# Compact double-rod air cylinder with speed controls and end switches

**Who and why**
- For plants that run their own automatic assembly machines and repair them in their own workshops.
- It makes short, frequent pushes and lifts in crowded stations. Tooling is fixed to both rod ends.

**Performance**
- Double acting, 12.7 mm stroke.
- Moves 10 kg along its axis, upwards too, at 6 bar. The machine guides the load.
- Speed adjustable in each direction, from 50 to 500 mm/s. The full load moves at up to 150 mm/s, tools of 1 kg at up to 500 mm/s.
- Complete unit for 10 bar. The bare cylinder holds 17.2 bar, and its rods bear 405 N along the axis.
- Survives the first stroke after the machine's air has been dumped.
- Reports both end positions.

**Space and mass**
- With hoses leaving at the back, it fits a pocket 60 mm long, 60 mm high and 50 mm deep, before the cables bend.
- The rod ends may sweep 115 mm in all.
- At most 270 g.

**Fits to the machine**
- Front end on a flat plate, by two M4 screws placed diagonally about the rod axis: 15.2 mm apart across, 24 mm in height.
- M5 screws hold the tooling on both rods.
- 4 mm air tube, connected without tools. The hose direction is set on the machine.
- 24 V DC, sourcing outputs of 100 mA, M8 three-pin plugs to IEC 61076-2-104.

**Surroundings and upkeep**
- Indoors, 5 to 50 °C, oily shop air.
- 5 million strokes between seal changes.
- Worn seals are standard sizes, changed in the plant's workshop with hand tools.

**Volume and cost**
- 1,000 a year.
- Factory cost of at most 120 dollars.

The designer's answer:

## What 10 kg asks of the bore

Lifting 10 kg takes 98 N. I let the load use 70% of the thrust, so that seal friction and exhaust back pressure have the rest. That asks for 140 N at 6 bar, or 234 mm² of piston.

The rod comes first. An M5 thread in a 6 mm rod would leave a 0.5 mm wall, so I take 7.94 mm, with 7 mm flats at the tips. A 16 mm bore round it has 152 mm² and gives 91 N, which can't lift the load. A 19.05 mm bore has 235.5 mm²: 141 N at 6 bar, 235 N at 10 bar and 405 N at 17.2 bar.

The stops see two cases. A 10 kg load at 200 mm/s brings 0.2 J, as does 1.6 kg at 500 mm/s. After an air dump nothing meters the exhaust, and the first stroke of a level load can bring 141 N × 12.7 mm = 1.8 J. A lifted load has by then sunk to its lower stop, and brings less.

## Stopping within 12.7 mm

Adjustable air cushions need a spear several millimetres long, a large share of this stroke. I use a 3 mm polyurethane washer on each rod instead. I estimate 0.9 kN at 0.2 J and 3.7 kN at 1.8 J, both still to be tested.

## A block closed from one end

End plates with screws would need tapped holes beside the bore, and add length. The cost aim also speaks against eight screws and their threads. So the housing is one 6061-T6 block, 52 x 28.6 x 31.75 mm, with its own front wall. Both caps enter from the rear.

The front cap lies against that wall, and a thin ring on its nose stops it from sliding inward. The rear cap lies between a cone and a 20 mm circlip. At 3.7 kN the circlip loads about 28 mm² of groove wall to 134 MPa. The rear cap's 18.7 mm hub blocks the circlip if someone fits the cap backwards.

The front cap's seal has to pass the air drilling on its way in. A ramped 19.75 mm undercut there clears the seal's 19.65 mm outside. The circlip groove has a similar ramp for the rear seal.

At 1,000 a year I saw the block from extruded bar, bore it from the rear, mill it and hone it. A special extrusion die or a casting tool would burden the cost. Hard anodising and a polished bore serve the seal life.

## Bearings, piston and rods

An aluminium cap with a pressed bush is two pieces and a press fit. A cap turned whole from phosphor bronze is its own bearing, reamed to 8 mm. Rod play, cap play and piston play let the piston sink at most 0.09 mm. It has 0.175 mm to the bore, so only its O-ring touches.

The front rod's spigot passes through the piston, the magnet and the keeper, and screws into the rear rod with M6 x 0.75. A torque of 3 N m gives 3 / (0.2 × 0.006) = 2.5 kN of preload, or 127 MPa in the 5 mm neck. If half of a 3.7 kN stop adds to that, it reaches 222 MPa. The rods are turned from cold-drawn 303 stainless steel, ground and polished. The piston and keeper are turned from 7075-T6 aluminium, which leaves the magnet's field alone.

## Air reaches a piston that is at rest on its stop

Each M5 port opens through a 1.5 mm drilling into a groove round its cap. Four holes lead from there to the room outside the 14 mm bumper.

The ports lie 8.3 mm to one side of the axis. Directly above it, their 7.4 mm holes would break into the 20 mm rear seat. Even so, the rear port's floor is only 0.5 mm from that seat.

## Speed control at the port

Throttles at the valve would save height. But a metre of hose with a 2.5 mm bore holds 4.9 cm³, against 3.0 cm³ swept by the piston, so the motion would be springy. I meter at the port, and meter the exhaust, which also holds back a hanging load.

A cup seal round the hollow stem folds for supply air and closes against exhaust. The exhaust must then pass a needle in a 1.2 mm seat. Choked air leaves at about 200 m/s, reckoned at the cylinder's pressure, so with a flow coefficient of 0.8 the rod speed is the open area × 160 m/s / 235.5 mm². Just open, 0.037 mm² gives 25 mm/s. One turn gives about 85 mm/s and four turns about 500 mm/s. A single taper would crowd the slow settings together, so the needle has two.

The elbow turns on the stem between two O-rings, and their friction holds its direction. A push-in socket with a bought collet takes the tube. The stem, elbow, socket, bush and locknut are turned from brass bar and nickel plated, and the needle is stainless.

## Two switches on a short stroke

The magnet moves 12.7 mm, but each switch is 17.4 mm long. Two that face the same way in one track can't both sit over the magnet's end positions, and a second track would widen the block. I place the sensing chips 21 mm apart, each 4.15 mm beyond the magnet's centre at its end of the stroke. They read the field along the rod. Reed contacts would wear, so I choose Hall chips.

The housings slide in a 60 degree dovetail at the back, and a set screw wedges each one. They are moulded in glass-filled nylon: 2,000 a year with a pocket, a ledge and a dovetail repay a simple mould. Boards are potted in clear epoxy. The two 4 mm leads leave at the back, each with a moulded M8 plug.

Seals, bumpers, magnet, rings, collets and plugs are bought.

## Building and repairing it

The front cap goes through the bore and receives its ring. The rod group follows, then the rear cap and the circlip. A fitting sleeve carries each rod seal over the spanner flats. Flow controls, switches and label come last.

For repair, the circlip and the rear cap come out, then the rod group. A pick winds off the front ring. The bumpers slide off the rods, so the locked joint stays closed. With a stem unscrewed and its captive washer taken off, the elbow, swivel seals and cup seal come free.

## Check against the brief

The model that follows doesn't yet have the screwed needle bush called for under repair. That holds up its release.

**Load and speed.** Stroke is met at 12.7 mm. The 10 kg load is met on area, at 70% of thrust; friction is to be tested. The speed range is calculated at 25 to 500 mm/s and is to be tested. The requested loads bring 0.11 and 0.13 J, within the 0.2 J I allow; 10 kg at 500 mm/s would be misuse.

**Pressure.** 17.2 bar puts about 455 N on the rear cap and 17 MPa on the circlip groove. The 405 N alone would put 21 MPa in the rod's neck, and doesn't lift its preload. The thinnest wall, 0.5 mm under the rear port, would see 23 MPa even as a flat 4.2 mm disc. Both are met by calculation. The fittings' 10 bar is to be tested. Lowering 10 kg against a needle adds 98 N / 235.5 mm² = 4.2 bar, so the stem and its seals must be worked out and tested for 14.2 bar.

**First stroke after a dump.** To be tested, and the weakest point. Each rod shoulder bears on 14.3 mm² of aluminium: 175 MPa from preload. If half of a 3.7 kN blow adds to that, it reaches 305 MPa. 6061-T6 yields near 275 MPa, so the piston and keeper are of 7075-T6, which yields near 500 MPa and costs somewhat more. The rods' shoulders take the same pressure, and annealed 303 yields near 240 MPa, so I specify their bar as cold drawn, with a yield of at least 400 MPa. By this sum both metals stay below yield at 6 bar. The stroke is still to be tested, also at 10 bar, where it can bring 235 N × 12.7 mm = 3.0 J. The force of that blow on the shoulders and the circlip groove must be worked out before release.

**Space.** Met: at most 55.4 mm long over the elbows, 52.8 mm high with the needles fully open, under 43 mm deep, and 101.6 mm swept by the rods. An elbow's ball can overhang the front face by 1.7 mm, and its socket by more if it is turned forwards. Both lie above the block, so the machine's plate should end below them, which the buyer has still to confirm.

**Mass.** Met by estimate, 235 g.

**Connections.** Met as drawn: two M4 holes 15.2 by 24 mm apart, M5 in both rods, push-in sockets for 4 mm tube and three-pin M8 plugs. The 24 V circuit with its 100 mA sourcing outputs isn't in the model yet, and has to be designed.

**Switches.** To be tested. The chip's trip limits and sensing direction must still be checked against its data sheet.

**Surroundings and seal life.** Nitrile suits the oil and the temperature; 5 million strokes are to be tested.

**Repair.** Met for the piston and rod seals, AS568 sizes 016 and 011. The caps' 16.5 x 1.5 and 17.5 x 1.5 mm rings have to be confirmed as standard. The flow control's cup seal is bought, but whether 5.5 x 9.5 x 1.6 mm is a stock size must be checked. Missed for the needle's O-ring: it sits behind a rolled rim, so the stem is replaced with it. The needle's bush must screw into the stem instead, and how to lock it, so that neither 10 bar, nor a turn of the locknut, nor the needle opened hard against it brings it out, has to be worked out. To be tested for the tube's O-ring, which lies behind the snapped-in collet.

**Cost.** Not costed, so the 120 dollars stay open until it is. The plain bar, the two sprung rings in place of screws and the bought seals serve it. Ready-made flow controls and switches should be compared before release.

design.py (build123d, millimetres) builds the pieces and their assembly, and ends with product, the parts list, where each made piece names the folder of its shop programs. Its other words: bodies: what moves as one, the first standing still; joins: how the copies of a body hold; joints: a tree, each at 0 in the pose drawn; flexible: thin and springy; stops: copies that meet at the end of a range; cables: drawn only; order: each copy with the way it comes from, and how far; show: about six seconds of the product at work; set: formed after fitting; hosted: borne by the machine named in part_of; part_of: the larger machine; yearly: how many are made in a year; spec: the ratings, loads, sizes and flows of such a product; drives: what moves each axis; tools: tool points with their payload. Part 1 of 2:

FILE: design.py
"""Double-acting, double-rod block air cylinder with two flow controls and two magnetic end switches."""

from math import cos, radians, sin, tan

from build123d import *


# Turned outlines are lists of (diameter, place along the axis); grooves are (root diameter, from, to).
EDGE = 0.2
LEAD_IN = 0.3
M2_5, M4, M5, M5_5, M6_FINE, M8_FINE, M8_SOCKET = (2.5, 0.45), (4, 0.7), (5, 0.8), (5.5, 0.5), (6, 0.75), (8, 1), (8, 0.5)  # diameter, pitch

# Body
BODY_L, BODY_H, BODY_W = 52, 31.75, 28.6
BODY_END, AXIS_Z = BODY_L / 2, BODY_H / 2
FACE_Y = -12.7
BACK_Y = FACE_Y + BODY_W
BAR_RADIUS, END_CHAMFER = 0.8, 0.5
CHANNEL_W, CHANNEL_DEPTH = 13, 0.15  # the shallow relief between the two lands of the label face
BORE_D, STROKE = 19.05, 12.7
RECESS_D = 15.7
RECESS_DEPTH, NOSE_HOLE_D = 1.6, 13.2
REAR_SEAT_D = 20
CIRCLIP_GROOVE_D, CIRCLIP_GROOVE_W, CIRCLIP_T = 21, 1.1, 1  # DIN 472 20x1
TRACK_MOUTH, TRACK_DEPTH = 15.9, 2.8
TRACK_ANGLE = 60
TRACK_Y = BACK_Y - TRACK_DEPTH
TRACK_FLOOR_W = TRACK_MOUTH + 2 * TRACK_DEPTH / tan(radians(TRACK_ANGLE))
MOUNT_Y, MOUNT_Z, MOUNT_MOUTH = 7.6, 12, 4.7  # M4 mounting holes
MOUNT_THREAD_L, MOUNT_DRILL_L = 8, 10.5
MOUNTS = [(MOUNT_Y, MOUNT_Z), (-MOUNT_Y, -MOUNT_Z)]
PORT_X, PORT_Y = 19.6, -8.3
PORT_THREAD_L, PORT_DRILL_L, PORT_MOUTH = 6.2, 7.4, 5.3  # M5 x 0.8 ports
PASSAGE_X, PASSAGE_D, PASSAGE_L = 18.4, 1.5, 13
UNDERCUT, UNDERCUT_W, UNDERCUT_RAMP = 0.35, 1.7, 0.9  # keeps the cap seals off the edges of the front passage and the circlip groove

# Piston, keeper, magnet and bumpers
PISTON_D, PISTON_HEAD_L, PISTON_HUB_D, PISTON_HUB_L, PISTON_HOLE_D = 18.7, 4.35, 9.8, 4.2, 6.1
KEEPER_D = 18.3
PISTON_L = 2 * PISTON_HEAD_L + PISTON_HUB_L
MAGNET_D, MAGNET_HOLE_D, MAGNET_L = 18, 10, 4
BUMPER_D, BUMPER_HOLE_D, BUMPER_T = 14, 7.8, 3  # stretched onto the rods
MOVING_CORD, MOVING_GROOVE_W = 1.78, 2.4
PISTON_GROOVE = (16, 1, 1 + MOVING_GROOVE_W)
HEAD_OUTLINE, KEEPER_OUTLINE = ([(d - 2 * LEAD_IN, 0), (d, LEAD_IN), (d, PISTON_HEAD_L - LEAD_IN), (d - 2 * LEAD_IN, PISTON_HEAD_L)] for d in (PISTON_D, KEEPER_D))
PISTON_HUB_END = PISTON_HEAD_L + PISTON_HUB_L
PISTON_OUTLINE = [*HEAD_OUTLINE, (PISTON_HUB_D, PISTON_HEAD_L), (PISTON_HUB_D, PISTON_HUB_END - LEAD_IN), (PISTON_HUB_D - 2 * LEAD_IN, PISTON_HUB_END)]

# Rods, from the shoulder on the piston
ROD_D, OVER_TIPS, TIP_CHAMFER = 7.94, 88.9, 0.5
ROD_L = (OVER_TIPS - PISTON_L) / 2
FLATS_AF, FLATS_L = 7, 3
TIP_MOUTH = 5.4  # M5 load thread
TIP_THREAD_L, TIP_DRILL_L = 10, 12.5
PILOT_D, PILOT_ENTRY, SPIGOT_THREAD_L = 6.07, 2.5, 8
SPIGOT_NECK_D, SPIGOT_NECK_R = 5, 1  # the round-bottomed thread relief, 19.6 mm2
PILOT_L = PISTON_L + PILOT_ENTRY
SPIGOT_L = PILOT_L + SPIGOT_THREAD_L
SPIGOT_RELIEF = (SPIGOT_NECK_D, -PILOT_L - 2 * SPIGOT_NECK_R, -PILOT_L)
PILOT_SEAT_L, JOINT_THREAD_L, JOINT_DRILL_L = 3.2, 12, 14.5
ROD_OUTLINE = [(ROD_D, 0), (ROD_D, ROD_L - TIP_CHAMFER), (ROD_D - 2 * TIP_CHAMFER, ROD_L)]
SPIGOT_OUTLINE = [(SPIGOT_NECK_D, -SPIGOT_L), (M6_FINE[0], TIP_CHAMFER - SPIGOT_L), (M6_FINE[0], -PILOT_L), (PILOT_D, LEAD_IN - PILOT_L), (PILOT_D, 0)]

# Caps, from the face that stops the bumper
STOP_X = (PISTON_L + STROKE) / 2 + BUMPER_T
BEARING_D, CAP_PLAY, CAP_L = 8, 0.08, 7.6
REAR_HUB_D, REAR_HUB_L = 18.7, 0.7  # enters the bore; on a reversed cap it blocks the circlip's groove
NOSE_D, NOSE_END = 13, 10.1
REAR_NOSE_D, REAR_NOSE_END = 11, 9.6
CAP_CORD, CAP_GLAND, CAP_GROOVE_W = 1.5, 1.2, 2
FRONT_WALL, REAR_WALL = 0.8, 1.5  # behind the seals: the front one lies flat on the body's end wall, the rear one bears on the circlip
FRONT_SEAL_GROOVE, REAR_SEAL_GROOVE = ((d - 2 * CAP_GLAND, CAP_L - wall - CAP_GROOVE_W, CAP_L - wall) for d, wall in ((BORE_D, FRONT_WALL), (REAR_SEAT_D, REAR_WALL)))
AIR_GROOVE = (13, 1.5, 3.3)
AIR_HOLES, AIR_HOLE_D, AIR_HOLE_R = 4, 1.5, 7.8
ROD_GROOVE = (11, 4.2, 4.2 + MOVING_GROOVE_W)
NOSE_GROOVE = (12.4, 8.75, 9.35)
NOSE_RING_D, NOSE_RING_T = 14.7, 0.5
CAP_BACK_X, SHOULDER_X = STOP_X + CAP_L, STOP_X + REAR_HUB_L
CIRCLIP_GROOVE = (CIRCLIP_GROOVE_D, CAP_BACK_X, CAP_BACK_X + CIRCLIP_GROOVE_W)
CIRCLIP_RAMP = [(REAR_SEAT_D, CAP_BACK_X - UNDERCUT_RAMP), (REAR_SEAT_D + 2 * UNDERCUT, CAP_BACK_X)]  # on the groove's unloaded side
RECESS_OUTLINE = [(RECESS_D + 2 * EDGE, -BODY_END), (RECESS_D, EDGE - BODY_END), (RECESS_D, RECESS_DEPTH - BODY_END), (NOSE_HOLE_D, RECESS_DEPTH - BODY_END)]
HALF_UNDERCUT = [(BORE_D + 2 * UNDERCUT, UNDERCUT_W / 2), (BORE_D, UNDERCUT_W / 2 + UNDERCUT_RAMP)]
FRONT_SEAT = [(BORE_D, -CAP_BACK_X), *[(d, way * x - PASSAGE_X) for way in (-1, 1) for d, x in HALF_UNDERCUT[::way]]]
REAR_SEAT = [(BORE_D, SHOULDER_X - 0.6), (REAR_SEAT_D, SHOULDER_X + 0.2),  # the cone leads the seals in and seats the rear cap
             (REAR_SEAT_D, BODY_END - UNDERCUT_RAMP), (REAR_SEAT_D + 2 * UNDERCUT, BODY_END)]
BORE_OUTLINE = [(NOSE_HOLE_D, -CAP_BACK_X), *FRONT_SEAT, *REAR_SEAT]

# Flow control stem, from the shoulder on the port washer
WASHER_D, WASHER_HOLE_D, WASHER_T = 10, 4.4, 1
STEM_D, STEM_L, STUD_L = 9.45, 12.2, 6
HEX_AF, HEX_H = 10, 3
HEX_UNDERSIDE = [(10.6, STEM_L), (12, STEM_L + 0.4)]  # the chamfer leaves a ledge that keeps the elbow on
STEM_TOP = STEM_L + HEX_H
SMALL_CORD, SMALL_GROOVE_W = 1, 1.3
SWIVEL_GROOVES = [(7.95, z, z + SMALL_GROOVE_W) for z in (0.8, 10)]
CUP_GROOVE = (5.5, 4.1, 5.7)
CUP_BACKING = (9.2, CUP_GROOVE[2], 6.7)  # backs the cup's heel to within 0.15 of the elbow's plain bore
LOWER_WAIST, UPPER_WAIST = (6.6, 2.7, CUP_GROOVE[1]), (8.2, CUP_BACKING[2], 9.1)
CROSS_HOLE_D, CROSS_HOLES_Z = 1.2, (3.4, 7.8)
STUD_BORE_D, STUD_BORE_END, M5_RELIEF_D = 2, 4.4, 3.9
SEAT_D, SEAT_Z, CHAMBER_D = 1.2, 7, 6.2
STUD_BORE = [(STUD_BORE_D, -STUD_L), (STUD_BORE_D, STUD_BORE_END), (SEAT_D, STUD_BORE_END + 0.15)]
BUSH_D, BUSH_NECK_D, BUSH_L, PRESS = 8, 7.2, 2.5, 0.02
LIP_ROOT_T, LIP_TIP_T = 0.6, 0.2  # the stem's rim, rolled over the knurled bush
STUD_RELIEF = (M5_RELIEF_D, -WASHER_T, 0)
STEM_OUTLINE = [(M5_RELIEF_D, -STUD_L), (M5[0], 0.5 - STUD_L), (M5[0], 0), (STEM_D - 2 * LEAD_IN, 0), (STEM_D, LEAD_IN), (STEM_D, STEM_L)]
CHAMBER_OUTLINE = [(SEAT_D, SEAT_Z), (CHAMBER_D, SEAT_Z), (CHAMBER_D, STEM_TOP - BUSH_L - 0.5), (CHAMBER_D + 0.6, STEM_TOP - BUSH_L), (BUSH_D, STEM_TOP - BUSH_L)]
LIP_OUTLINE = [(BUSH_D, STEM_TOP - LIP_ROOT_T), (BUSH_NECK_D, STEM_TOP - LIP_TIP_T), (BUSH_NECK_D, STEM_TOP)]
BUSH_OUTLINE = [(BUSH_D - 2 * EDGE, 0), (BUSH_D + PRESS, LEAD_IN), (BUSH_D + PRESS, BUSH_L - LIP_ROOT_T), (BUSH_NECK_D, BUSH_L - LIP_TIP_T), (BUSH_NECK_D, BUSH_L)]
NUT_AF, NUT_CORNERS_D, NUT_H = 7, 7.7, 2

# Needle, from the underside of its collar
NEEDLE_L, COLLAR_D, COLLAR_L = 10, 6.1, 2.7
POPPET_D, CONE_ROOT_D, CONE_TIP_D, CONE_L = 2.2, 1.18, 0.7, 2.5  # the cone meters; its 45 degree shoulder shuts, and can't jam
FINE_TAPER_D, FINE_TAPER_END = 1.03, 2  # 25 mm/s just open; 85, 145, 200 and 500 mm/s at one, two, three and four turns
NEEDLE_GROOVE, NEEDLE_RELIEF = (4.65, 0.7, 0.7 + SMALL_GROOVE_W), (4.8, COLLAR_L, COLLAR_L + 1.2)
SLOT_W, SLOT_DEPTH = 0.8, 0.8
NEEDLE_SHUT_Z = SEAT_Z + (POPPET_D - SEAT_D) / 2
NEEDLE_TURNS = 5
CONE_OUTLINE = [(CONE_TIP_D, -CONE_L), (FINE_TAPER_D, -FINE_TAPER_END), (CONE_ROOT_D, (CONE_ROOT_D - POPPET_D) / 2), (POPPET_D, 0),
                (COLLAR_D - 2 * EDGE, 0), (COLLAR_D, EDGE)]
NEEDLE_OUTLINE = [(COLLAR_D, COLLAR_L), (M5_5[0], COLLAR_L), (M5_5[0], NEEDLE_L - 0.4), (M5_5[0] - 0.8, NEEDLE_L)]

# Elbow, socket and collet, from the stem's axis; push-in socket for 4 mm tube, ISO 14743
BALL_D, ELBOW_AF = 16.2, 12
ELBOW_BORE_D = 9.5
NECK_D, NECK_END, SOCKET_D, SOCKET_START, SOCKET_END = 9.3, 11, 10.3, 14.5, 29
NIPPLE_D, NIPPLE_END, TUBE_HOLE_D, TUBE_STOP = M8_SOCKET[0], 21.7, 4.2, 16
ELBOW_PASSAGE_D, ELBOW_PASSAGE_RISE = 1.8, 9  # climbs from the tube stop to the gallery, above the cup seal's land
NIPPLE_RELIEF, SOCKET_THREAD_END = (7.3, SOCKET_START, SOCKET_START + 1.2), NIPPLE_END + 0.8
GALLERY_D, GALLERY_W, GALLERY_RAMP, GALLERY_Z = 9.9, 2, 0.4, 1.9  # keeps the seals off the passage's edge
TUBE_GROOVE = (5.55, 19.4, 19.4 + SMALL_GROOVE_W)
COLLET_ROOM_D, MOUTH_D, WEDGE_FROM, WEDGE_TO = 7.5, 5.9, 23.3, 24.9  # the cone lies deep, over the teeth at the tips of the collet's long fingers
COLLET_FLANGE_D, COLLET_FLANGE_T, COLLET_TRAVEL = 10, 1.5, 0.7
ELBOW_OUTLINE = [(NECK_D, ELBOW_AF / 2), (NECK_D, NECK_END), (SOCKET_D, NECK_END + 0.5), (SOCKET_D, SOCKET_START - LEAD_IN), (SOCKET_D - 2 * LEAD_IN, SOCKET_START),
                 (NIPPLE_D, SOCKET_START), (NIPPLE_D, NIPPLE_END - 0.4), (NIPPLE_D - 0.8, NIPPLE_END)]
HALF_GALLERY = [(GALLERY_D, GALLERY_W / 2), (ELBOW_BORE_D, GALLERY_W / 2 + GALLERY_RAMP)]
SWIVEL_BORE = [(ELBOW_BORE_D, -ELBOW_AF / 2), *[(d, GALLERY_Z + way * z) for way in (-1, 1) for d, z in HALF_GALLERY[::way]],
               (ELBOW_BORE_D, ELBOW_AF / 2 - 0.5), (ELBOW_BORE_D + 0.5, ELBOW_AF / 2)]
ELBOW_PASSAGE = Plane((TUBE_STOP, 0, GALLERY_Z - (TUBE_STOP - GALLERY_D / 2) * tan(radians(ELBOW_PASSAGE_RISE))),
                      z_dir=(-cos(radians(ELBOW_PASSAGE_RISE)), 0, sin(radians(ELBOW_PASSAGE_RISE))))
ELBOW_PASSAGE_L = TUBE_STOP - GALLERY_D / 2 + 1
SOCKET_OUTLINE = [(SOCKET_D - 2 * LEAD_IN, SOCKET_START), (SOCKET_D, SOCKET_START + LEAD_IN), (SOCKET_D, SOCKET_END - LEAD_IN), (SOCKET_D - 2 * LEAD_IN, SOCKET_END)]
WEDGE = [(COLLET_ROOM_D, WEDGE_FROM), (MOUTH_D, WEDGE_TO)]
SOCKET_BORE = [(NIPPLE_D + 2 * EDGE, SOCKET_START), (NIPPLE_D, SOCKET_START + EDGE), (NIPPLE_D, SOCKET_THREAD_END), (COLLET_ROOM_D, SOCKET_THREAD_END),
               *WEDGE, (MOUTH_D, SOCKET_END)]

# End switch: x along the track, z away from its floor
SWITCH_X, HALL_AT = 10.5, (-2.5, -0.5)  # the Hall chip along the body and in its switch; it trips 1 to 2.4 mm before the stroke's end
SWITCH_LIFT = 0.5  # the dovetail's play, which the set screw takes up
SWITCH_L, SWITCH_W, SWITCH_H, SWITCH_WALL, FOOT_LAND, DRAFT = 17.4, 15.4, 7, 1.2, 0.6, 1
POCKET_L, POCKET_W, LEDGE, POCKET_R = SWITCH_L - 2 * SWITCH_WALL, 13.8, 0.6, 1
BOARD_Z, BOARD_T, BOARD_PLAY = 1.7, 0.8, 0.25
RESIN_NOTCHES, RESIN_NOTCH_R = [(1.6, -POCKET_W / 2), (-4.2, POCKET_W / 2)], 1.3  # one to fill, one to vent
LEDGE_Z, ROOF_Z = BOARD_Z + BOARD_T, SWITCH_H - SWITCH_WALL
SCREW_AT, SCREW_BOSS_R, SCREW_L = (-6, -5), 2.4, 6
LEAD_AT, LEAD_COLLAR_D, LEAD_COLLAR_H = (-3.9, 3), 7.2, 2
RELIEF_D, RELIEF_L = 5, 7
LED_AT, PIPE_D, PIPE_L = (0.4, -3.4), 2, 3
OUTER_R, INNER_R = 0.6, 0.3

# Leads and moulded M8 x 1 three-pin plugs, IEC 61076-2-104, from the plug's mouth
LEAD_D = 4
SLEEVE_BORE_D, SLEEVE_SHANK_D, SLEEVE_L, GRIP_START, PLUG_L = 6.6, 7.6, 12, 7.6, 39
ANCHOR = [(SLEEVE_SHANK_D, GRIP_START), (SLEEVE_SHANK_D, 10.5), (8.6, 10.5), (8.6, SLEEVE_L)]  # keys the sleeve into the grip
PLUG_THREAD_FROM, PLUG_THREAD_TO, PLUG_COLLAR_D = 2.2, 4.8, 9.4
SLEEVE_OUTLINE = [(7.1, 0), (7.4, 0.3), (7.7, 1.8), (M8_FINE[0], PLUG_THREAD_FROM), (M8_FINE[0], PLUG_THREAD_TO), (PLUG_COLLAR_D, 5.3), (PLUG_COLLAR_D, 6.2), (9, 6.4),
                  (PLUG_COLLAR_D, 6.6), (PLUG_COLLAR_D, GRIP_START), *ANCHOR]
GRIP_RIM_D, GRIP_D, GRIP_END, GRIP_BLEND_R, TAIL_D = 11.4, 11, 25, 20, 8
GRIP_OUTLINE = [(10.2, GRIP_START), (GRIP_RIM_D, 8.2), (GRIP_RIM_D, 12.5), (GRIP_D, 14), (GRIP_D, GRIP_END), (TAIL_D, PLUG_L)]
RIB_GROOVES, RIB_START, RIB_PITCH, RIB_GAP, RIB_ROOT_D, RIB_TAPER = 4, 28.5, 2.6, 1, 8.4, 0.6
SHROUD_D, SHROUD_DEPTH, PIN_D, PIN_START, PIN_L = 6, 5.5, 1, 0.6, 11.4
PIN_CIRCLE_R = 1.7
PINS = [(-PIN_CIRCLE_R, 0), (PIN_CIRCLE_R, 0), (0, -PIN_CIRCLE_R)]

LABEL_L, LABEL_H, LABEL_R, LABEL_T, LABEL_Z = 36.5, 24.5, 3, 0.1, 14

ROD_SHIFT, ROD_TURN = 2.85, 22
ELBOW_TURNS, STEM_TURNS, NUT_TURNS = (85, 98), (19, 38), (37, 20)
TURNS_OPEN = 1
PLUG_POSES = [((28.2, -41.2, 5), 75, 4.8, 16), ((58.8, -26, 5.15), 95.5, 4, 210)]  # mouth, heading, rise, roll


def half_section(outside, inside=None):
    """Half the section of a piece turned about Z."""
    inside = inside or [(0, outside[0][1]), (0, outside[-1][1])]
    with BuildSketch(Plane.XZ) as section:
        Polygon(*[(d / 2, z) for d, z in [*outside, *inside[::-1]]], align=None)
    return section.sketch


def band(groove, d):
    """The section of a groove in a face of diameter d."""
    root, start, end = groove
    return half_section([(max(root, d), start), (max(root, d), end)], [(min(root, d), start), (min(root, d), end)])


def along_x(section):
    return section.rotate(Axis.Y, 90)


def chamfered_bore(d, length, edge):
    return [(d + 2 * edge, 0), (d, edge), (d, length - edge), (d + 2 * edge, length)]


def crown(across_flats, start, end):
    """The outline that chamfers a hexagon's corners at 30 degrees."""
    face, over = across_flats - 0.1, 1.2 * across_flats
    drop = (over - face) / 2 * tan(radians(30))
    return [(face, start), (over, start + drop), (over, end - drop), (face, end)]


def tapped_hole(size, mouth, thread_l, drill_l, point_angle=140):
    """A blind, countersunk, tapped hole that runs down from z = 0."""
    d, pitch = size
    core = d - pitch
    tip = drill_l + core / 2 / tan(radians(point_angle / 2))
    with BuildPart() as hole:
        revolve(half_section([(core, -drill_l), (core, -thread_l), (d, -thread_l), (d, (d - mouth) / 2), (mouth, 0)], [(0, -tip), (0, 0)]), Axis.Z)
    return hole.part


def middle(groove):
    return (groove[1] + groove[2]) / 2


def make_body():
    with BuildPart() as body:
        with BuildSketch(Plane.YZ):
            with Locations((FACE_Y + BODY_W / 2, 0)):
                RectangleRounded(BODY_W, BODY_H, BAR_RADIUS)
        extrude(amount=BODY_END, both=True)
        chamfer(body.faces().filter_by(Axis.X).edges(), END_CHAMFER)
        # Relief along the label face
        with BuildSketch(Plane.XZ.offset(-FACE_Y)):
            Rectangle(BODY_L, CHANNEL_W)
        extrude(amount=-CHANNEL_DEPTH, mode=Mode.SUBTRACT)
        # Sensor track
        with BuildSketch(Plane.YZ):
            Polygon((TRACK_Y, -TRACK_FLOOR_W / 2), (BACK_Y, -TRACK_MOUTH / 2), (BACK_Y, TRACK_MOUTH / 2), (TRACK_Y, TRACK_FLOOR_W / 2), align=None)
        extrude(amount=BODY_END, both=True, mode=Mode.SUBTRACT)
        revolve(along_x(half_section(RECESS_OUTLINE + BORE_OUTLINE)), Axis.X, mode=Mode.SUBTRACT)
        revolve(along_x(band(CIRCLIP_GROOVE, BORE_D)), Axis.X, mode=Mode.SUBTRACT)
        revolve(along_x(half_section(CIRCLIP_RAMP)), Axis.X, mode=Mode.SUBTRACT)
        # Mounting holes
        with Locations(*[Plane((-BODY_END, y, z), z_dir=(-1, 0, 0)) for y, z in MOUNTS]):
            add(tapped_hole(M4, MOUNT_MOUTH, MOUNT_THREAD_L, MOUNT_DRILL_L), mode=Mode.SUBTRACT)
        # Ports and their passages into the bore
        with Locations((-PORT_X, PORT_Y, AXIS_Z), (PORT_X, PORT_Y, AXIS_Z)):
            add(tapped_hole(M5, PORT_MOUTH, PORT_THREAD_L, PORT_DRILL_L, point_angle=180), mode=Mode.SUBTRACT)
        with Locations((-PASSAGE_X, PORT_Y, AXIS_Z), (PASSAGE_X, PORT_Y, AXIS_Z)):
            Hole(PASSAGE_D / 2, PASSAGE_L)
    return body.part


def cap_outline(seat_d, start, nose_d, nose_end):
    d = seat_d - CAP_PLAY
    return [(d - 2 * LEAD_IN, start), (d, start + LEAD_IN), (d, CAP_L - LEAD_IN), (d - 2 * LEAD_IN, CAP_L),
            (nose_d, CAP_L), (nose_d, nose_end - LEAD_IN), (nose_d - 2 * LEAD_IN, nose_end)]


FRONT_CAP_OUTLINE = cap_outline(BORE_D, 0, NOSE_D, NOSE_END)
REAR_CAP_OUTLINE = [(REAR_HUB_D - 2 * LEAD_IN, 0), (REAR_HUB_D, LEAD_IN), (REAR_HUB_D, REAR_HUB_L), *cap_outline(REAR_SEAT_D, REAR_HUB_L, REAR_NOSE_D, REAR_NOSE_END)]


def bearing_cap(outline, seal_groove):
    with BuildPart() as cap:
        revolve(half_section(outline, chamfered_bore(BEARING_D, outline[-1][1], LEAD_IN)), Axis.Z)
        revolve(band(seal_groove, REAR_SEAT_D), Axis.Z, mode=Mode.SUBTRACT)
        revolve(band(ROD_GROOVE, BEARING_D), Axis.Z, mode=Mode.SUBTRACT)
        # Air runs round the groove and through the holes to the room beside the bumper
        revolve(band(AIR_GROOVE, REAR_SEAT_D), Axis.Z, mode=Mode.SUBTRACT)
        with BuildSketch():
            with PolarLocations(AIR_HOLE_R, AIR_HOLES):
                Circle(AIR_HOLE_D / 2)
        extrude(amount=middle(AIR_GROOVE), mode=Mode.SUBTRACT)
    return cap.part


def make_front_cap():
    with BuildPart() as cap:
        add(bearing_cap(FRONT_CAP_OUTLINE, FRONT_SEAL_GROOVE))
        revolve(band(NOSE_GROOVE, NOSE_D), Axis.Z, mode=Mode.SUBTRACT)
    return cap.part


def make_rear_cap():
    return bearing_cap(REAR_CAP_OUTLINE, REAR_SEAL_GROOVE)


def rod_half():
    with BuildPart() as rod:
        revolve(half_section(ROD_OUTLINE), Axis.Z)
        with Locations((0, 0, ROD_L)):
            add(tapped_hole(M5, TIP_MOUTH, TIP_THREAD_L, TIP_DRILL_L), mode=Mode.SUBTRACT)
        # Spanner flats
        with BuildSketch(Plane.XY.offset(ROD_L)):
            with GridLocations(0, FLATS_AF + ROD_D, 1, 2):
                Rectangle(ROD_D, ROD_D)
        extrude(amount=-FLATS_L, mode=Mode.SUBTRACT)
    return rod.part


def make_front_rod():
    with BuildPart() as rod:
        add(rod_half())
        # Spigot through the piston
        revolve(half_section(SPIGOT_OUTLINE), Axis.Z)
        with Locations((0, 0, middle(SPIGOT_RELIEF))):
            Torus(SPIGOT_NECK_D / 2 + SPIGOT_NECK_R, SPIGOT_NECK_R, mode=Mode.SUBTRACT)
    return rod.part


def make_rear_rod():
    with BuildPart() as rod:
        add(rod_half())
        # Thread and centring seat for the spigot
        with Locations(Plane.YX):
            add(tapped_hole(M6_FINE, PISTON_HOLE_D + 2 * EDGE, JOINT_THREAD_L, JOINT_DRILL_L), mode=Mode.SUBTRACT)
            Hole(PISTON_HOLE_D / 2, PILOT_SEAT_L)
    return rod.part


def make_piston():
    with BuildPart() as piston:
        revolve(half_section(PISTON_OUTLINE, chamfered_bore(PISTON_HOLE_D, PISTON_HUB_END, LEAD_IN)), Axis.Z)
        revolve(band(PISTON_GROOVE, BORE_D), Axis.Z, mode=Mode.SUBTRACT)
    return piston.part


def make_keeper():
    with BuildPart() as keeper:
        revolve(half_section(KEEPER_OUTLINE, chamfered_bore(PISTON_HOLE_D, PISTON_HEAD_L, LEAD_IN)), Axis.Z)
    return keeper.part


def flat_ring(d, hole_d, thickness):
    with BuildPart() as ring:
        with BuildSketch():
            Circle(d / 2)
            Circle(hole_d / 2, mode=Mode.SUBTRACT)
        extrude(amount=thickness)
    return ring.part


def make_magnet():
    return flat_ring(MAGNET_D, MAGNET_HOLE_D, MAGNET_L)


def make_bumper():
    return flat_ring(BUMPER_D, BUMPER_HOLE_D, BUMPER_T)


def make_port_washer():
    return flat_ring(WASHER_D, WASHER_HOLE_D, WASHER_T)


def make_nose_ring():
    """A pick goes between the nose and a notched end, lifts it, and winds the ring out of its groove."""
    gap, notch_span, notch_d = 1.5, 5, 14
    with BuildPart() as ring:
        add(flat_ring(NOSE_RING_D, NOSE_GROOVE[0], NOSE_RING_T))
        with BuildSketch():
            Rectangle(notch_span, NOSE_D, align=(Align.CENTER, Align.MIN))
            Circle(notch_d / 2, mode=Mode.INTERSECT)
            Rectangle(gap, NOSE_D, align=(Align.CENTER, Align.MIN))
        extrude(amount=NOSE_RING_T, mode=Mode.SUBTRACT)
    return ring.part


def make_circlip():
    back, tip, lug_d, eye_d, lug_r, lug_angle = 2.3, 1.2, 3.8, 2, 7.9, 32
    with BuildPart() as clip:
        with BuildSketch():
            Circle(CIRCLIP_GROOVE_D / 2)
            with Locations(((back - tip) / 2, 0)):
                Circle((CIRCLIP_GROOVE_D - back - tip) / 2, mode=Mode.SUBTRACT)
            spread = CIRCLIP_GROOVE_D * tan(radians(lug_angle - 6))
            Polygon((0, 0), (CIRCLIP_GROOVE_D, -spread), (CIRCLIP_GROOVE_D, spread), align=None, mode=Mode.SUBTRACT)
            with PolarLocations(lug_r, 2, -lug_angle, 4 * lug_angle):
                Circle(lug_d / 2)
                Circle(eye_d / 2, mode=Mode.SUBTRACT)
        extrude(amount=CIRCLIP_T)
    return clip.part


def make_o_ring(bore, cord):
    with BuildPart() as ring:
        Torus((bore + cord) / 2, cord / 2)
    return ring.part


def make_stem():
    with BuildPart() as stem:
        with BuildSketch(Plane.XY.offset(STEM_L)):
            RegularPolygon(HEX_AF / 2, 6, major_radius=False)
        extrude(amount=HEX_H)
        revolve(half_section(HEX_UNDERSIDE + crown(HEX_AF, STEM_L, STEM_TOP)[2:]), Axis.Z, mode=Mode.INTERSECT)
        revolve(half_section(STEM_OUTLINE), Axis.Z)
        for groove in [STUD_RELIEF, LOWER_WAIST, CUP_GROOVE, CUP_BACKING, UPPER_WAIST, *SWIVEL_GROOVES]:
            revolve(band(groove, HEX_AF), Axis.Z, mode=Mode.SUBTRACT)
        # Needle seat, chamber and bush seat; one cross hole below the seat and one above it
        revolve(half_section([*STUD_BORE, *CHAMBER_OUTLINE, *LIP_OUTLINE]), Axis.Z, mode=Mode.SUBTRACT)
        with BuildSketch(Plane.XZ):
            with Locations(*[(0, z) for z in CROSS_HOLES_Z]):
                Circle(CROSS_HOLE_D / 2)
        extrude(amount=STEM_D, both=True, mode=Mode.SUBTRACT)
    return stem.part


def make_needle():
    with BuildPart() as needle:
        revolve(half_section(CONE_OUTLINE + NEEDLE_OUTLINE), Axis.Z)
        for groove in (NEEDLE_GROOVE, NEEDLE_RELIEF):
            revolve(band(groove, CHAMBER_D), Axis.Z, mode=Mode.SUBTRACT)
        # Screwdriver slot
        with BuildSketch(Plane.XY.offset(NEEDLE_L)):
            Rectangle(COLLAR_D, SLOT_W)
        extrude(amount=-SLOT_DEPTH, mode=Mode.SUBTRACT)
    return needle.part


def make_needle_bush():
    with BuildPart() as bush:
        revolve(half_section(BUSH_OUTLINE), Axis.Z)
        Hole(M5_5[0] / 2)
    return bush.part


def make_locknut():
    with BuildPart() as nut:
        with BuildSketch():
            RegularPolygon(NUT_AF / 2, 6, major_radius=False)
            Circle(NUT_CORNERS_D / 2, mode=Mode.INTERSECT)
        extrude(amount=NUT_H)
        revolve(half_section(crown(NUT_AF, 0, NUT_H)), Axis.Z, mode=Mode.INTERSECT)
        Hole(M5_5[0] / 2)
    return nut.part


def make_cup_seal():
    """The check valve: its lip points to the cylinder, so supply air folds it and exhaust air spreads it."""
    root, start, end = CUP_GROOVE
    hub_d, floor_d, heel_d, lip_d, lip_t, web = 6.7, 8.3, 8.9, ELBOW_BORE_D + 0.2, 0.35, 0.6
    with BuildPart() as cup:
        revolve(half_section([(lip_d, start), (heel_d, end)], [(root - 0.1, start), (root - 0.1, end)]), Axis.Z)
        revolve(half_section([(lip_d - 2 * lip_t, start), (floor_d, end - web)], [(hub_d, start), (hub_d, end - web)]), Axis.Z, mode=Mode.SUBTRACT)
    return cup.part


def make_elbow():
    with BuildPart() as elbow:
        Sphere(BALL_D / 2, rotation=(0, 0, 45))
        Box(ELBOW_AF, ELBOW_AF, ELBOW_AF, mode=Mode.INTERSECT)
        revolve(along_x(half_section(ELBOW_OUTLINE)), Axis.X)
        # Thread relief, swivel bore, tube stop, passage and tube seal groove
        revolve(along_x(band(NIPPLE_RELIEF, SOCKET_D)), Axis.X, mode=Mode.SUBTRACT)
        revolve(half_section(SWIVEL_BORE), Axis.Z, mode=Mode.SUBTRACT)
        with Locations(Plane.YZ.offset(NIPPLE_END)):
            CounterSinkHole(TUBE_HOLE_D / 2, TUBE_HOLE_D / 2 + LEAD_IN, NIPPLE_END - TUBE_STOP, 90)
        with BuildSketch(ELBOW_PASSAGE.offset(-LEAD_IN)):
            Circle(ELBOW_PASSAGE_D / 2)
        extrude(amount=ELBOW_PASSAGE_L + LEAD_IN, mode=Mode.SUBTRACT)
        revolve(along_x(band(TUBE_GROOVE, ELBOW_PASSAGE_D)), Axis.X, mode=Mode.SUBTRACT)
    return elbow.part


def make_socket():
    with BuildPart() as socket:
        revolve(along_x(half_section(SOCKET_OUTLINE, SOCKET_BORE)), Axis.X)
    return socket.part


def make_collet():
    """A pull on the tube draws the four toothed fingers into the socket's cone; a push on the flange frees it."""
    start, flange = NIPPLE_END + COLLET_TRAVEL, SOCKET_END + COLLET_TRAVEL
    end = flange + COLLET_FLANGE_T
    head_d, sleeve_d, tooth_d, slit_w = 6.6, MOUTH_D - 0.2, 3.8, 1.2  # the slits let the head close to the socket's mouth
    with BuildPart() as collet:
        revolve(along_x(half_section(
            [(sleeve_d, start), (head_d, start + 1.2), (head_d, WEDGE_TO - 0.7), (sleeve_d, WEDGE_TO + 0.2), (sleeve_d, flange),
             (COLLET_FLANGE_D, flange), (COLLET_FLANGE_D, end - 0.4), (COLLET_FLANGE_D - 0.8, end)],
            [(TUBE_HOLE_D, start), (TUBE_HOLE_D, start + 1), (tooth_d, start + 1), (TUBE_HOLE_D, start + 1.6), (TUBE_HOLE_D, end - 0.5), (TUBE_HOLE_D + 1, end)])), Axis.X)
        with BuildSketch(Plane.YZ.offset(start)):
            Rectangle(COLLET_ROOM_D, slit_w)
            Rectangle(slit_w, COLLET_ROOM_D)
        extrude(amount=SOCKET_END - start, mode=Mode.SUBTRACT)
    return collet.part


def pocket_outline(inset):
    """The switch's pocket, which goes round the screw boss."""
    with BuildSketch() as pocket:
        Rectangle(POCKET_L - 2 * inset, POCKET_W - 2 * inset)
        with Locations(tuple(v + SCREW_BOSS_R + inset for v in SCREW_AT)):
            Rectangle(POCKET_L, POCKET_W, align=Align.MAX, mode=Mode.SUBTRACT)
        boss, *corners = pocket.vertices().sort_by_distance((0, 0, 0))
        fillet(corners, POCKET_R)
        fillet(pocket.vertices().sort_by_distance(boss)[0], SCREW_BOSS_R)
    return pocket.sketch


def switch_outside():
    slope = 1 / tan(radians(TRACK_ANGLE))
    toe = TRACK_FLOOR_W / 2 - (SWITCH_LIFT + FOOT_LAND) * slope
    flank_top = FOOT_LAND + (toe - SWITCH_W / 2) / slope
    lean = tan(radians(DRAFT))
    side = [(toe + FOOT_LAND * lean, 0), (toe, FOOT_LAND), (SWITCH_W / 2, flank_top), (SWITCH_W / 2 - (SWITCH_H - flank_top) * lean, SWITCH_H)]
    with BuildPart() as outside:
        with BuildSketch(Plane.YZ):
            Polygon(*side, *[(-y, z) for y, z in side[::-1]], align=None)
        extrude(amount=SWITCH_L / 2, both=True)
        draft(outside.faces().filter_by(Axis.X), Plane.XY, DRAFT)
        fillet(outside.faces().sort_by(Axis.Z)[-1].edges(), OUTER_R)
        with BuildSketch(Plane.XY.offset(SWITCH_H)):
            with Locations(LEAD_AT):
                Circle(LEAD_COLLAR_D / 2)
        extrude(amount=LEAD_COLLAR_H, taper=DRAFT)
        fillet(outside.edges(Select.LAST).filter_by(lambda edge: edge.is_closed), INNER_R)
    return outside.part


def switch_hollow():
    with BuildPart() as hollow:
        extrude(pocket_outline(0), LEDGE_Z, taper=DRAFT)
        extrude(pocket_outline(LEDGE), ROOF_Z, taper=DRAFT)
        fillet(hollow.faces().sort_by(Axis.Z)[-1].edges(), INNER_R)
        for at, d, height in [(LEAD_AT, RELIEF_D, SWITCH_H + LEAD_COLLAR_H), (LED_AT, PIPE_D + 0.2, SWITCH_H)]:
            with Locations(at):
                Cylinder(d / 2, height, align=(Align.CENTER, Align.CENTER, Align.MIN))
    return hollow.part


def make_switch_housing():
    with BuildPart() as housing:
        add(switch_outside())
        add(switch_hollow(), mode=Mode.SUBTRACT)
        with Locations((*SCREW_AT, SWITCH_H)):
            Hole(M2_5[0] / 2)
    return housing.part


def board_outline(inset=BOARD_PLAY):
    with BuildSketch() as outline:
        add(pocket_outline(inset))
        with Locations(*RESIN_NOTCHES):
            Circle(RESIN_NOTCH_R + inset, mode=Mode.SUBTRACT)
    return outline.sketch


def make_switch_board():
    with BuildPart() as board:
        extrude(board_outline(), BOARD_T)
    return board.part


def make_potting():
    with BuildPart() as potting:
        extrude(pocket_outline(0), BOARD_Z, taper=DRAFT)
    return potting.part


def make_lead_relief():
    return flat_ring(RELIEF_D, LEAD_D, RELIEF_L)


def make_light_pipe():
    with BuildPart() as pipe:
        Cylinder(PIPE_D / 2, PIPE_L, align=(Align.CENTER, Align.CENTER, Align.MAX))
    return pipe.part


def make_set_screw():
    key_af, key_depth = 1.3, 2.3
    with BuildPart() as screw:
        Cylinder(M2_5[0] / 2, SCREW_L, align=(Align.CENTER, Align.CENTER, Align.MAX))
        chamfer(screw.edges().sort_by(Axis.Z)[0], LEAD_IN)
        with BuildSketch():
            RegularPolygon(key_af / 2, 6, major_radius=False)
        extrude(amount=-key_depth, mode=Mode.SUBTRACT)
    return screw.part


def make_plug_grip():
    with BuildPart() as grip:
        revolve(half_section(GRIP_OUTLINE, [*ANCHOR, (LEAD_D, SLEEVE_L), (LEAD_D, PLUG_L)]), Axis.Z)
        fillet(grip.edges().filter_by(GeomType.CIRCLE).filter_by_position(Axis.Z, GRIP_END - 1, GRIP_END + 1), GRIP_BLEND_R)
        # Ribs of the strain relief
        for k in range(RIB_GROOVES):
            start = RIB_START + k * RIB_PITCH
            revolve(band((RIB_ROOT_D - k * RIB_TAPER, start, start + RIB_GAP), GRIP_RIM_D), Axis.Z, mode=Mode.SUBTRACT)
    return grip.part


def make_plug_sleeve():
    with BuildPart() as sleeve:
        revolve(half_section(SLEEVE_OUTLINE), Axis.Z)
        Hole(SLEEVE_BORE_D / 2)
    return sleeve.part


def make_plug_insert():
    with BuildPart() as insert:
        with BuildSketch(Plane.XY.offset(EDGE)):
            Circle(SLEEVE_BORE_D / 2)
            with Locations(*PINS):
                Circle(PIN_D / 2, mode=Mode.SUBTRACT)
        extrude(amount=SLEEVE_L - EDGE)
        with Locations(Plane.YX):
            Hole(SHROUD_D / 2, SHROUD_DEPTH)
    return insert.part


def make_plug_pin():
    with BuildPart() as pin:
        Cylinder(PIN_D / 2, PIN_L, align=(Align.CENTER, Align.CENTER, Align.MIN))
        fillet(pin.edges().sort_by(Axis.Z)[0], 0.4)
    return pin.part


def make_label():
    with BuildPart() as label:
        with BuildSketch():
            RectangleRounded(LABEL_L, LABEL_H, LABEL_R)
        extrude(amount=LABEL_T)
    return label.part


def on_axis(x, way, turn=0):
    """A place on the rod's axis, with the piece's z along +x (way 1) or -x (way -1)."""
    return Pos(x, 0, AXIS_Z) * Rot(X=turn) * Rot(Y=90 * way)


def plug_place(mouth, heading, rise, roll):
    h, r = radians(heading), radians(rise)
    return Plane(mouth, (-sin(h), cos(h), 0), (cos(h) * cos(r), sin(h) * cos(r), sin(r))).location * Rot(Z=roll)

ENDS = (-1, 1)
CAPS = [on_axis(way * STOP_X, way) for way in ENDS]
RODS = [on_axis(ROD_SHIFT + way * PISTON_L / 2, way, ROD_TURN) for way in ENDS]
PISTON = on_axis(ROD_SHIFT - PISTON_L / 2, 1)
PORTS = [Pos(way * PORT_X, PORT_Y, BODY_H) for way in ENDS]
STEMS = [port * Pos(Z=WASHER_T) * Rot(Z=turn) for port, turn in zip(PORTS, STEM_TURNS)]
ELBOWS = [port * Pos(Z=WASHER_T + STEM_L / 2) * Rot(Z=turn) for port, turn in zip(PORTS, ELBOW_TURNS)]
NUTS = [port * Pos(Z=WASHER_T + STEM_TOP) * Rot(Z=turn) for port, turn in zip(PORTS, NUT_TURNS)]
NEEDLES = [port * Pos(Z=WASHER_T + NEEDLE_SHUT_Z + TURNS_OPEN * M5_5[1]) for port in PORTS]
SWITCHES = [Pos(way * SWITCH_X - HALL_AT[0], TRACK_Y + SWITCH_LIFT, AXIS_Z) * Rot(X=-90) for way in ENDS]
PLUGS = [plug_place(*pose) for pose in PLUG_POSES]

if __name__ == "__main__":
    assembly = Compound(children=[
        Location((0, 0, AXIS_Z)) * make_body(),  # Body-1
        Location((0, FACE_Y, LABEL_Z), (90, 0, 0)) * make_label(),  # Label-1
        CAPS[0] * make_front_cap(),  # Front cap-1
        CAPS[1] * make_rear_cap(),  # Rear cap-1
        CAPS[0] * Pos(Z=middle(FRONT_SEAL_GROOVE)) * make_o_ring(16.5, CAP_CORD),  # Front cap seal-1
        CAPS[1] * Pos(Z=middle(REAR_SEAL_GROOVE)) * make_o_ring(17.5, CAP_CORD),  # Rear cap seal-1
        *[cap * Pos(Z=middle(ROD_GROOVE)) * make_o_ring(7.65, MOVING_CORD) for cap in CAPS],  # Rod seal
        CAPS[0] * Pos(Z=middle(NOSE_GROOVE) - NOSE_RING_T / 2) * make_nose_ring(),  # Nose ring-1
        CAPS[1] * Pos(Z=CAP_L + (CIRCLIP_GROOVE_W - CIRCLIP_T) / 2) * make_circlip(),  # Circlip-1
        RODS[0] * make_front_rod(),  # Front rod-1
        RODS[1] * make_rear_rod(),  # Rear rod-1
        PISTON * make_piston(),  # Piston-1
        PISTON * Pos(Z=middle(PISTON_GROOVE)) * make_o_ring(15.6, MOVING_CORD),  # Piston seal-1
        PISTON * Pos(Z=(PISTON_L - MAGNET_L) / 2) * make_magnet(),  # Magnet-1
        PISTON * Pos(Z=PISTON_HUB_END) * make_keeper(),  # Keeper-1
        *[rod * make_bumper() for rod in RODS],  # Bumper
        *[port * make_port_washer() for port in PORTS],  # Port washer
        *[stem * make_stem() for stem in STEMS],  # Stem
        *[stem * Pos(Z=middle(groove)) * make_o_ring(8, SMALL_CORD) for stem in STEMS for groove in SWIVEL_GROOVES],  # Swivel seal
        *[stem * make_cup_seal() for stem in STEMS],  # Cup seal
        *[stem * Pos(Z=STEM_TOP - BUSH_L) * make_needle_bush() for stem in STEMS],  # Needle bush
        *[needle * make_needle() for needle in NEEDLES],  # Needle
        *[needle * Pos(Z=middle(NEEDLE_GROOVE)) * make_o_ring(4.5, SMALL_CORD) for needle in NEEDLES],  # Needle seal
        *[nut * make_locknut() for nut in NUTS],  # Locknut
        *[elbow * make_elbow() for elbow in ELBOWS],  # Elbow
        *[elbow * make_socket() for elbow in ELBOWS],  # Socket
        *[elbow * Pos(X=middle(TUBE_GROOVE)) * Rot(Y=90) * make_o_ring(3.7, SMALL_CORD) for elbow in ELBOWS],  # Tube seal
        *[elbow * make_collet() for elbow in ELBOWS],  # Collet
        *[switch * make_switch_housing() for switch in SWITCHES],  # Switch housing
        *[switch * Pos(Z=BOARD_Z) * make_switch_board() for switch in SWITCHES],  # Switch board
        *[switch * make_potting() for switch in SWITCHES],  # Potting
        *[switch * Pos(*LEAD_AT, ROOF_Z) * make_lead_relief() for switch in SWITCHES],  # Lead relief
        *[switch * Pos(*LED_AT, SWITCH_H) * make_light_pipe() for switch in SWITCHES],  # Light pipe
        *[switch * Pos(*SCREW_AT, SCREW_L - SWITCH_LIFT) * make_set_screw() for switch in SWITCHES],  # Set screw
        *[plug * make_plug_grip() for plug in PLUGS],  # Plug grip
        *[plug * make_plug_sleeve() for plug in PLUGS],  # Plug sleeve
        *[plug * make_plug_insert() for plug in PLUGS],  # Plug insert
        *[plug * Pos(*pin, PIN_START) * make_plug_pin() for plug in PLUGS for pin in PINS],  # Plug pin
    ])


def point(place, *at):
    return [round(v, 2) for v in (place * Pos(*at)).position]


def x_way(place):
    return [round(v, 4) for v in place.x_axis.direction]


def z_way(place, sign=1):
    return [round(sign * v, 3) for v in place.z_axis.direction]


def thread(male, size, start, end):
    return {"male": male, "d": size[0], "pitch": size[1], "from": start, "to": end}


# The slack of each lead behind the body: place, direction
LEAD_LOOPS = [
    [((-23, 40.5, 10.5), (-0.9, 0.25, 0.11)), ((-36.9, 53.5, 20.3), (0, 1, 0.4)), ((-21, 68, 22.5), (1, 0.06, -0.03)),
     ((23, 55, 7.8), (0.75, -0.6, -0.22)), ((41, 16, 7.5), (0, -1, 0.05))],
    [((-2.7, 40, 18), (-0.85, 0.15, 0.45)), ((-17.3, 54, 28), (0, 1, 0.42)), ((-2.7, 68.5, 31.7), (1, 0.1, -0.1)),
     ((25, 65, 19.1), (0.9, -0.3, -0.4)), ((50, 41, 9), (0.35, -0.9, -0.1))],
]


def lead(k):
    switch, plug = SWITCHES[k], PLUGS[k]
    return {"d": LEAD_D, "finish": "black rubber", "through": [
        *[[f"{SIDES[k][1]} switch", point(switch, *LEAD_AT, z), z_way(switch)] for z in (LEDGE_Z, ROOF_Z + RELIEF_L)],
        *[["frame", list(at), list(way)] for at, way in LEAD_LOOPS[k]],
        *[["frame", point(plug, 0, 0, z), z_way(plug, -1)] for z in (PLUG_L, SLEEVE_L)]]}


def flow_control_joints(n, end):
    about = {"at": point(PORTS[n - 1], 0, 0, 0), "axis": UP}
    return [
        {"name": f"{end} swivel", "type": "hinge", "on": "frame", "moves": f"{end} elbow", "at": point(ELBOWS[n - 1], 0, 0, 0), "axis": UP,
         "holds_by": [f"Swivel seal-{2 * n}", f"Elbow-{n}"]},
        {"name": f"{end} needle", "type": "screw", "on": "frame", "moves": f"{end} needle", **about, "pitch": M5_5[1], "range": [NEEDLE_SHUT, NEEDLE_OPEN],
         "after": {f"{end} locknut": -NEEDLE_SHUT}, "holds_by": [f"Locknut-{n}", f"Needle bush-{n}"]},
        {"name": f"{end} locknut", "type": "screw", "on": f"{end} needle", "moves": f"{end} locknut", **about, "pitch": M5_5[1], "range": [0, NUT_OFF], "comes_out": True},
        {"name": f"{end} release", "type": "slide", "on": f"{end} elbow", "moves": f"{end} collet", "at": point(ELBOWS[n - 1], SOCKET_END, 0, 0),
         "axis": x_way(ELBOWS[n - 1]), "range": [-COLLET_TRAVEL, 0], "holds_by": "hand"},
    ]


def switch_joints(n, end):
    switch = SWITCHES[n - 1]
    return [
        {"name": f"{end} switch", "type": "slide", "on": "frame", "moves": f"{end} switch", "at": point(switch, 0, 0, 0), "axis": [ENDS[n - 1], 0, 0],
         "range": [SWITCHES_MEET, SWITCH_OFF - abs(switch.position.X)], "comes_out": True, "after": {f"{end} set screw": 180}, "holds_by": [f"Set screw-{n}", "Body-1"]},
        {"name": f"{end} set screw", "type": "screw", "on": f"{end} switch", "moves": f"{end} set screw", "at": point(switch, *SCREW_AT, 0), "axis": z_way(switch),
         "pitch": M2_5[1], "range": [0, SCREW_OFF], "comes_out": True},
    ]


def both(joint, value):
    return {f"{end} {joint}": value for _, end in SIDES}


def put(*copies, way=None, travel=20):
    return {"put": list(copies), **({"from": way, "travel": travel} if way else {})}


def flow_control_steps(n):
    outward = x_way(ELBOWS[n - 1])
    return [
        {"group": f"needle {n}", "steps": [put(f"Needle-{n}"), put(f"Needle seal-{n}", way=DOWN), put(f"Needle bush-{n}", way=UP)]},
        {"group": f"elbow {n}", "steps": [put(f"Elbow-{n}"), put(f"Tube seal-{n}", way=outward), put(f"Socket-{n}", way=outward), put(f"Collet-{n}", way=outward)]},
        {"group": f"flow control {n}", "steps": [
            put(f"Stem-{n}"), put(f"@needle {n}", way=UP), put(f"Locknut-{n}", way=UP), put(f"Swivel seal-{2 * n}", way=DOWN), put(f"Cup seal-{n}", way=DOWN),
            put(f"Swivel seal-{2 * n - 1}", way=DOWN), put(f"@elbow {n}", way=DOWN), put(f"Port washer-{n}", way=DOWN)]},
        put(f"@flow control {n}", way=UP),
    ]


def plug_pins(n):
    return [f"Plug pin-{3 * n - k}" for k in (2, 1, 0)]


def switch_steps(n):
    # The plug's lead is threaded through the relief and soldered before the board goes in
    return [
        {"group": f"switch {n}", "steps": [
            put(f"Switch housing-{n}"), put(f"Light pipe-{n}", f"Lead relief-{n}", way=[0, 1, 0]), put(f"Switch board-{n}", way=[0, -1, 0]),
            {"put": [f"Potting-{n}"], "in_place": "poured"}, put(f"Set screw-{n}", way=[0, 1, 0])]},
        put(f"@switch {n}", way=[ENDS[n - 1], 0, 0], travel=30),
        put(f"Plug grip-{n}", f"Plug sleeve-{n}", f"Plug insert-{n}", *plug_pins(n), way=z_way(PLUGS[n - 1], -1), travel=40),
    ]


UP, DOWN, FRONT, REAR = [0, 0, 1], [0, 0, -1], [-1, 0, 0], [1, 0, 0]
SIDES = [(1, "front"), (2, "rear")]
AT_FRONT, AT_REAR = -STROKE / 2 - ROD_SHIFT, STROKE / 2 - ROD_SHIFT
NEEDLE_SHUT, NEEDLE_OPEN = -360 * TURNS_OPEN, 360 * (NEEDLE_TURNS - TURNS_OPEN)
NUT_OFF, SCREW_OFF = 7 * 360, 17 * 360
SWITCHES_MEET, SWITCH_OFF = SWITCH_L - 2 * SWITCH_X, BODY_END + SWITCH_L / 2
TIP_THREAD = thread(False, M5, [0, 0, ROD_L], [0, 0, ROD_L - TIP_THREAD_L])
NICKEL_BRASS = {"material": "brass C360", "finish": "nickel"}
STAINLESS = {"material": "stainless steel 303", "finish": "stainless steel"}
NITRILE = {"material": "rubber NBR", "finish": "black rubber"}
PLUG = "moulded M8 cable plug, 3 pins, 60 V 3 A"

product = {
    "name": "Compact double-rod air cylinder with flow controls and end switches",
    "yearly": 1000,
    "part_of": "automatic assembly machine",
    "pieces": {
        "Body": {"folder": "body", "material": "aluminium 6061-T6", "finish": "#c2b9a6 anodised aluminium", "threads": [
            *[thread(False, M5, [way * PORT_X, PORT_Y, AXIS_Z], [way * PORT_X, PORT_Y, AXIS_Z - PORT_THREAD_L]) for way in ENDS],
            *[thread(False, M4, [-BODY_END, y, z], [MOUNT_THREAD_L - BODY_END, y, z]) for y, z in MOUNTS]]},
        "Label": {"folder": "label", "material": "PET", "finish": "white plastic"},
        "Front cap": {"folder": "front_cap", "material": "phosphor bronze", "finish": "bronze"},
        "Rear cap": {"folder": "rear_cap", "material": "phosphor bronze", "finish": "bronze"},
        # Both rods are of cold-drawn bar that yields at 400 MPa or more: their shoulders and the piston's aluminium can see 305 MPa
        "Front rod": {"folder": "front_rod", **STAINLESS, "threads": [TIP_THREAD, thread(True, M6_FINE, [0, 0, -SPIGOT_L], [0, 0, SPIGOT_RELIEF[1]])]},
        "Rear rod": {"folder": "rear_rod", **STAINLESS, "threads": [TIP_THREAD, thread(False, M6_FINE, [0, 0, PILOT_SEAT_L], [0, 0, JOINT_THREAD_L])]},
        "Piston": {"folder": "piston", "material": "aluminium 7075-T6", "finish": "aluminium"},
        "Keeper": {"folder": "keeper", "material": "aluminium 7075-T6", "finish": "aluminium"},
        "Stem": {"folder": "stem", "material": "brass CW617N", "finish": "nickel", "set": True, "threads": [thread(True, M5, [0, 0, -STUD_L], [0, 0, STUD_RELIEF[1]])]},
        "Needle": {"folder": "needle", **STAINLESS, "threads": [thread(True, M5_5, [0, 0, NEEDLE_L], [0, 0, NEEDLE_RELIEF[2]])]},
        "Needle bush": {"folder": "needle_bush", **NICKEL_BRASS, "threads": [thread(False, M5_5, [0, 0, 0], [0, 0, BUSH_L])]},
        "Locknut": {"folder": "locknut", **NICKEL_BRASS, "threads": [thread(False, M5_5, [0, 0, 0], [0, 0, NUT_H])]},
        "Elbow": {"folder": "elbow", **NICKEL_BRASS, "threads": [thread(True, M8_SOCKET, [NIPPLE_END, 0, 0], [NIPPLE_RELIEF[2], 0, 0])]},
        "Socket": {"folder": "socket", **NICKEL_BRASS, "threads": [thread(False, M8_SOCKET, [SOCKET_START, 0, 0], [SOCKET_THREAD_END, 0, 0])]},
        "Switch housing": {"folder": "switch_housing", "material": "PA6-GF30", "finish": "black plastic"},
        "Switch board": {"folder": "switch_board", "material": "FR4", "finish": "green plastic"},
        "Piston seal": {"bought": "ORING 15.6x1.78", **NITRILE},
        "Rod seal": {"bought": "ORING 7.65x1.78", **NITRILE},
        "Front cap seal": {"bought": "ORING 16.5x1.5", **NITRILE},
        "Rear cap seal": {"bought": "ORING 17.5x1.5", **NITRILE},
        "Swivel seal": {"bought": "ORING 8x1", **NITRILE},
        "Needle seal": {"bought": "ORING 4.5x1", **NITRILE},
        "Tube seal": {"bought": "ORING 3.7x1", **NITRILE},
        "Cup seal": {"bought": "NBR U-cup lip seal 5.5 x 9.5 x 1.6", **NITRILE},
        "Bumper": {"bought": "polyurethane bumper washer 7.8 x 14 x 3, 90 Shore A", "material": "TPU", "finish": "black rubber"},
        "Port washer": {"bought": "captive nylon sealing washer for M5, 4.4 x 10 x 1", "material": "PA6", "finish": "dark grey plastic"},
        "Nose ring": {"bought": "single-turn spiral retaining ring with removal notches, for a 13 mm shaft", "material": "spring steel", "finish": "blackened steel", "flexible": True},
        "Circlip": {"bought": "internal circlip DIN 472 20x1", "material": "spring steel", "finish": "blackened steel", "flexible": True},
        "Magnet": {"bought": "NdFeB N35 ring magnet 18 x 10 x 4, magnetised axially", "finish": "nickel", "grams": 5.3},
        "Collet": {"bought": "push-in collet for 4 mm tube, acetal with stainless teeth", "material": "acetal (POM)", "finish": "black plastic",
                   "flexible": True},  # its fingers spring through the socket's mouth
        "Potting": {"bought": "clear epoxy potting resin", "finish": "clear", "grams": 0.9},
        "Lead relief": {"bought": "rubber cable sleeve 4 x 5 x 7", "material": "rubber CR", "finish": "black rubber"},
        "Light pipe": {"bought": "light pipe 2 x 3", "material": "PC", "finish": "clear"},
        "Set screw": {"bought": "ISO4026 M2.5x6", "finish": "stainless steel"},  # bears on the track's floor and wedges the switch in the dovetail
        "Plug grip": {"bought": PLUG, "finish": "black plastic", "grams": 2.5},
        "Plug sleeve": {"bought": PLUG, "finish": "nickel", "grams": 2, "hosted": True,
                        "threads": [thread(True, M8_FINE, [0, 0, PLUG_THREAD_FROM], [0, 0, PLUG_THREAD_TO])]},  # the host's cordset screws on here
        "Plug insert": {"bought": PLUG, "finish": "black plastic", "grams": 0.3},
        "Plug pin": {"bought": PLUG, "material": "brass C360", "finish": "gold", "grams": 0.07},
    },
    "bodies": {
        "frame": ["Body-1"],
        "rod": ["Front rod-1", "Rear rod-1", "Piston-1", "Piston seal-1", "Magnet-1", "Keeper-1", "Bumper-1", "Bumper-2"],
        **{f"{end} elbow": [f"Elbow-{n}", f"Socket-{n}", f"Tube seal-{n}"] for n, end in SIDES},
        **{f"{end} collet": [f"Collet-{n}"] for n, end in SIDES},
        **{f"{end} needle": [f"Needle-{n}", f"Needle seal-{n}"] for n, end in SIDES},
        **{f"{end} locknut": [f"Locknut-{n}"] for n, end in SIDES},
        **{f"{end} switch": [f"{piece}-{n}" for piece in ("Switch housing", "Switch board", "Potting", "Light pipe", "Lead relief")] for n, end in SIDES},
        **{f"{end} set screw": [f"Set screw-{n}"] for n, end in SIDES},
    },
    "joins": [
        ["Label-1", "Body-1", "glue"],
        ["Nose ring-1", "Front cap-1", "snap"],
        ["Circlip-1", "Body-1", "snap"],
        ["Rear rod-1", "Front rod-1", "glue"],  # locking compound in the thread; 3 N m preload the joint with 2.5 kN
        ["Piston-1", "Front rod-1", "glue"],  # the same compound seals the spigot
        ["Magnet-1", "Piston-1", "glue"],
        ["Bumper-1", "Front rod-1", "press"],
        ["Bumper-2", "Rear rod-1", "press"],
        *[[f"{a}-{n}", f"{b}-{n}", how] for n, _ in SIDES for a, b, how in [
            ("Needle bush", "Stem", "press"), ("Stem", "Needle bush", "stake"), ("Port washer", "Stem", "snap"),
            ("Socket", "Elbow", "glue"),  # locking compound in the thread, which lies outside the tube seal
            ("Potting", "Switch housing", "glue"), ("Switch board", "Potting", "glue"), ("Light pipe", "Switch housing", "glue"),
            ("Lead relief", "Switch housing", "glue")]],
        # The plug's maker moulds these together
        *[[part, f"Plug insert-{n}", "press"] for n, _ in SIDES for part in [f"Plug sleeve-{n}", *plug_pins(n)]],
    ],
    "joints": [
        {"name": "rod", "type": "turn-slide", "on": "frame", "moves": "rod", "at": [0, 0, AXIS_Z], "axis": REAR, "range": [AT_FRONT, AT_REAR]},
        *flow_control_joints(1, "front"),
        *flow_control_joints(2, "rear"),
        *switch_joints(1, "front"),
        *switch_joints(2, "rear"),
    ],
    "stops": [
        {"joint": "rod.slide", "at": AT_FRONT, "between": ["Bumper-1", "Front cap-1"]},
        {"joint": "rod.slide", "at": AT_REAR, "between": ["Bumper-2", "Rear cap-1"]},
        *[{"joint": f"{end} needle", "at": NEEDLE_SHUT, "between": [f"Needle-{n}", f"Stem-{n}"]} for n, end in SIDES],
        *[{"joint": f"{end} needle", "at": NEEDLE_OPEN, "between": [f"Needle-{n}", f"Needle bush-{n}"]} for n, end in SIDES],
        *[{"joint": f"{end} locknut", "at": 0, "between": [f"Locknut-{n}", f"Needle bush-{n}"]} for n, end in SIDES],
        *[{"joint": f"{end} release", "at": at, "between": [f"Collet-{n}", f"Socket-{n}"]} for n, end in SIDES for at in (-COLLET_TRAVEL, 0)],
        *[{"joint": f"{end} switch", "at": SWITCHES_MEET, "between": [f"Switch housing-{n}", f"Switch housing-{3 - n}"]} for n, end in SIDES],
        *[{"joint": f"{end} set screw", "at": 0, "between": [f"Set screw-{n}", "Body-1"]} for n, end in SIDES],
    ],
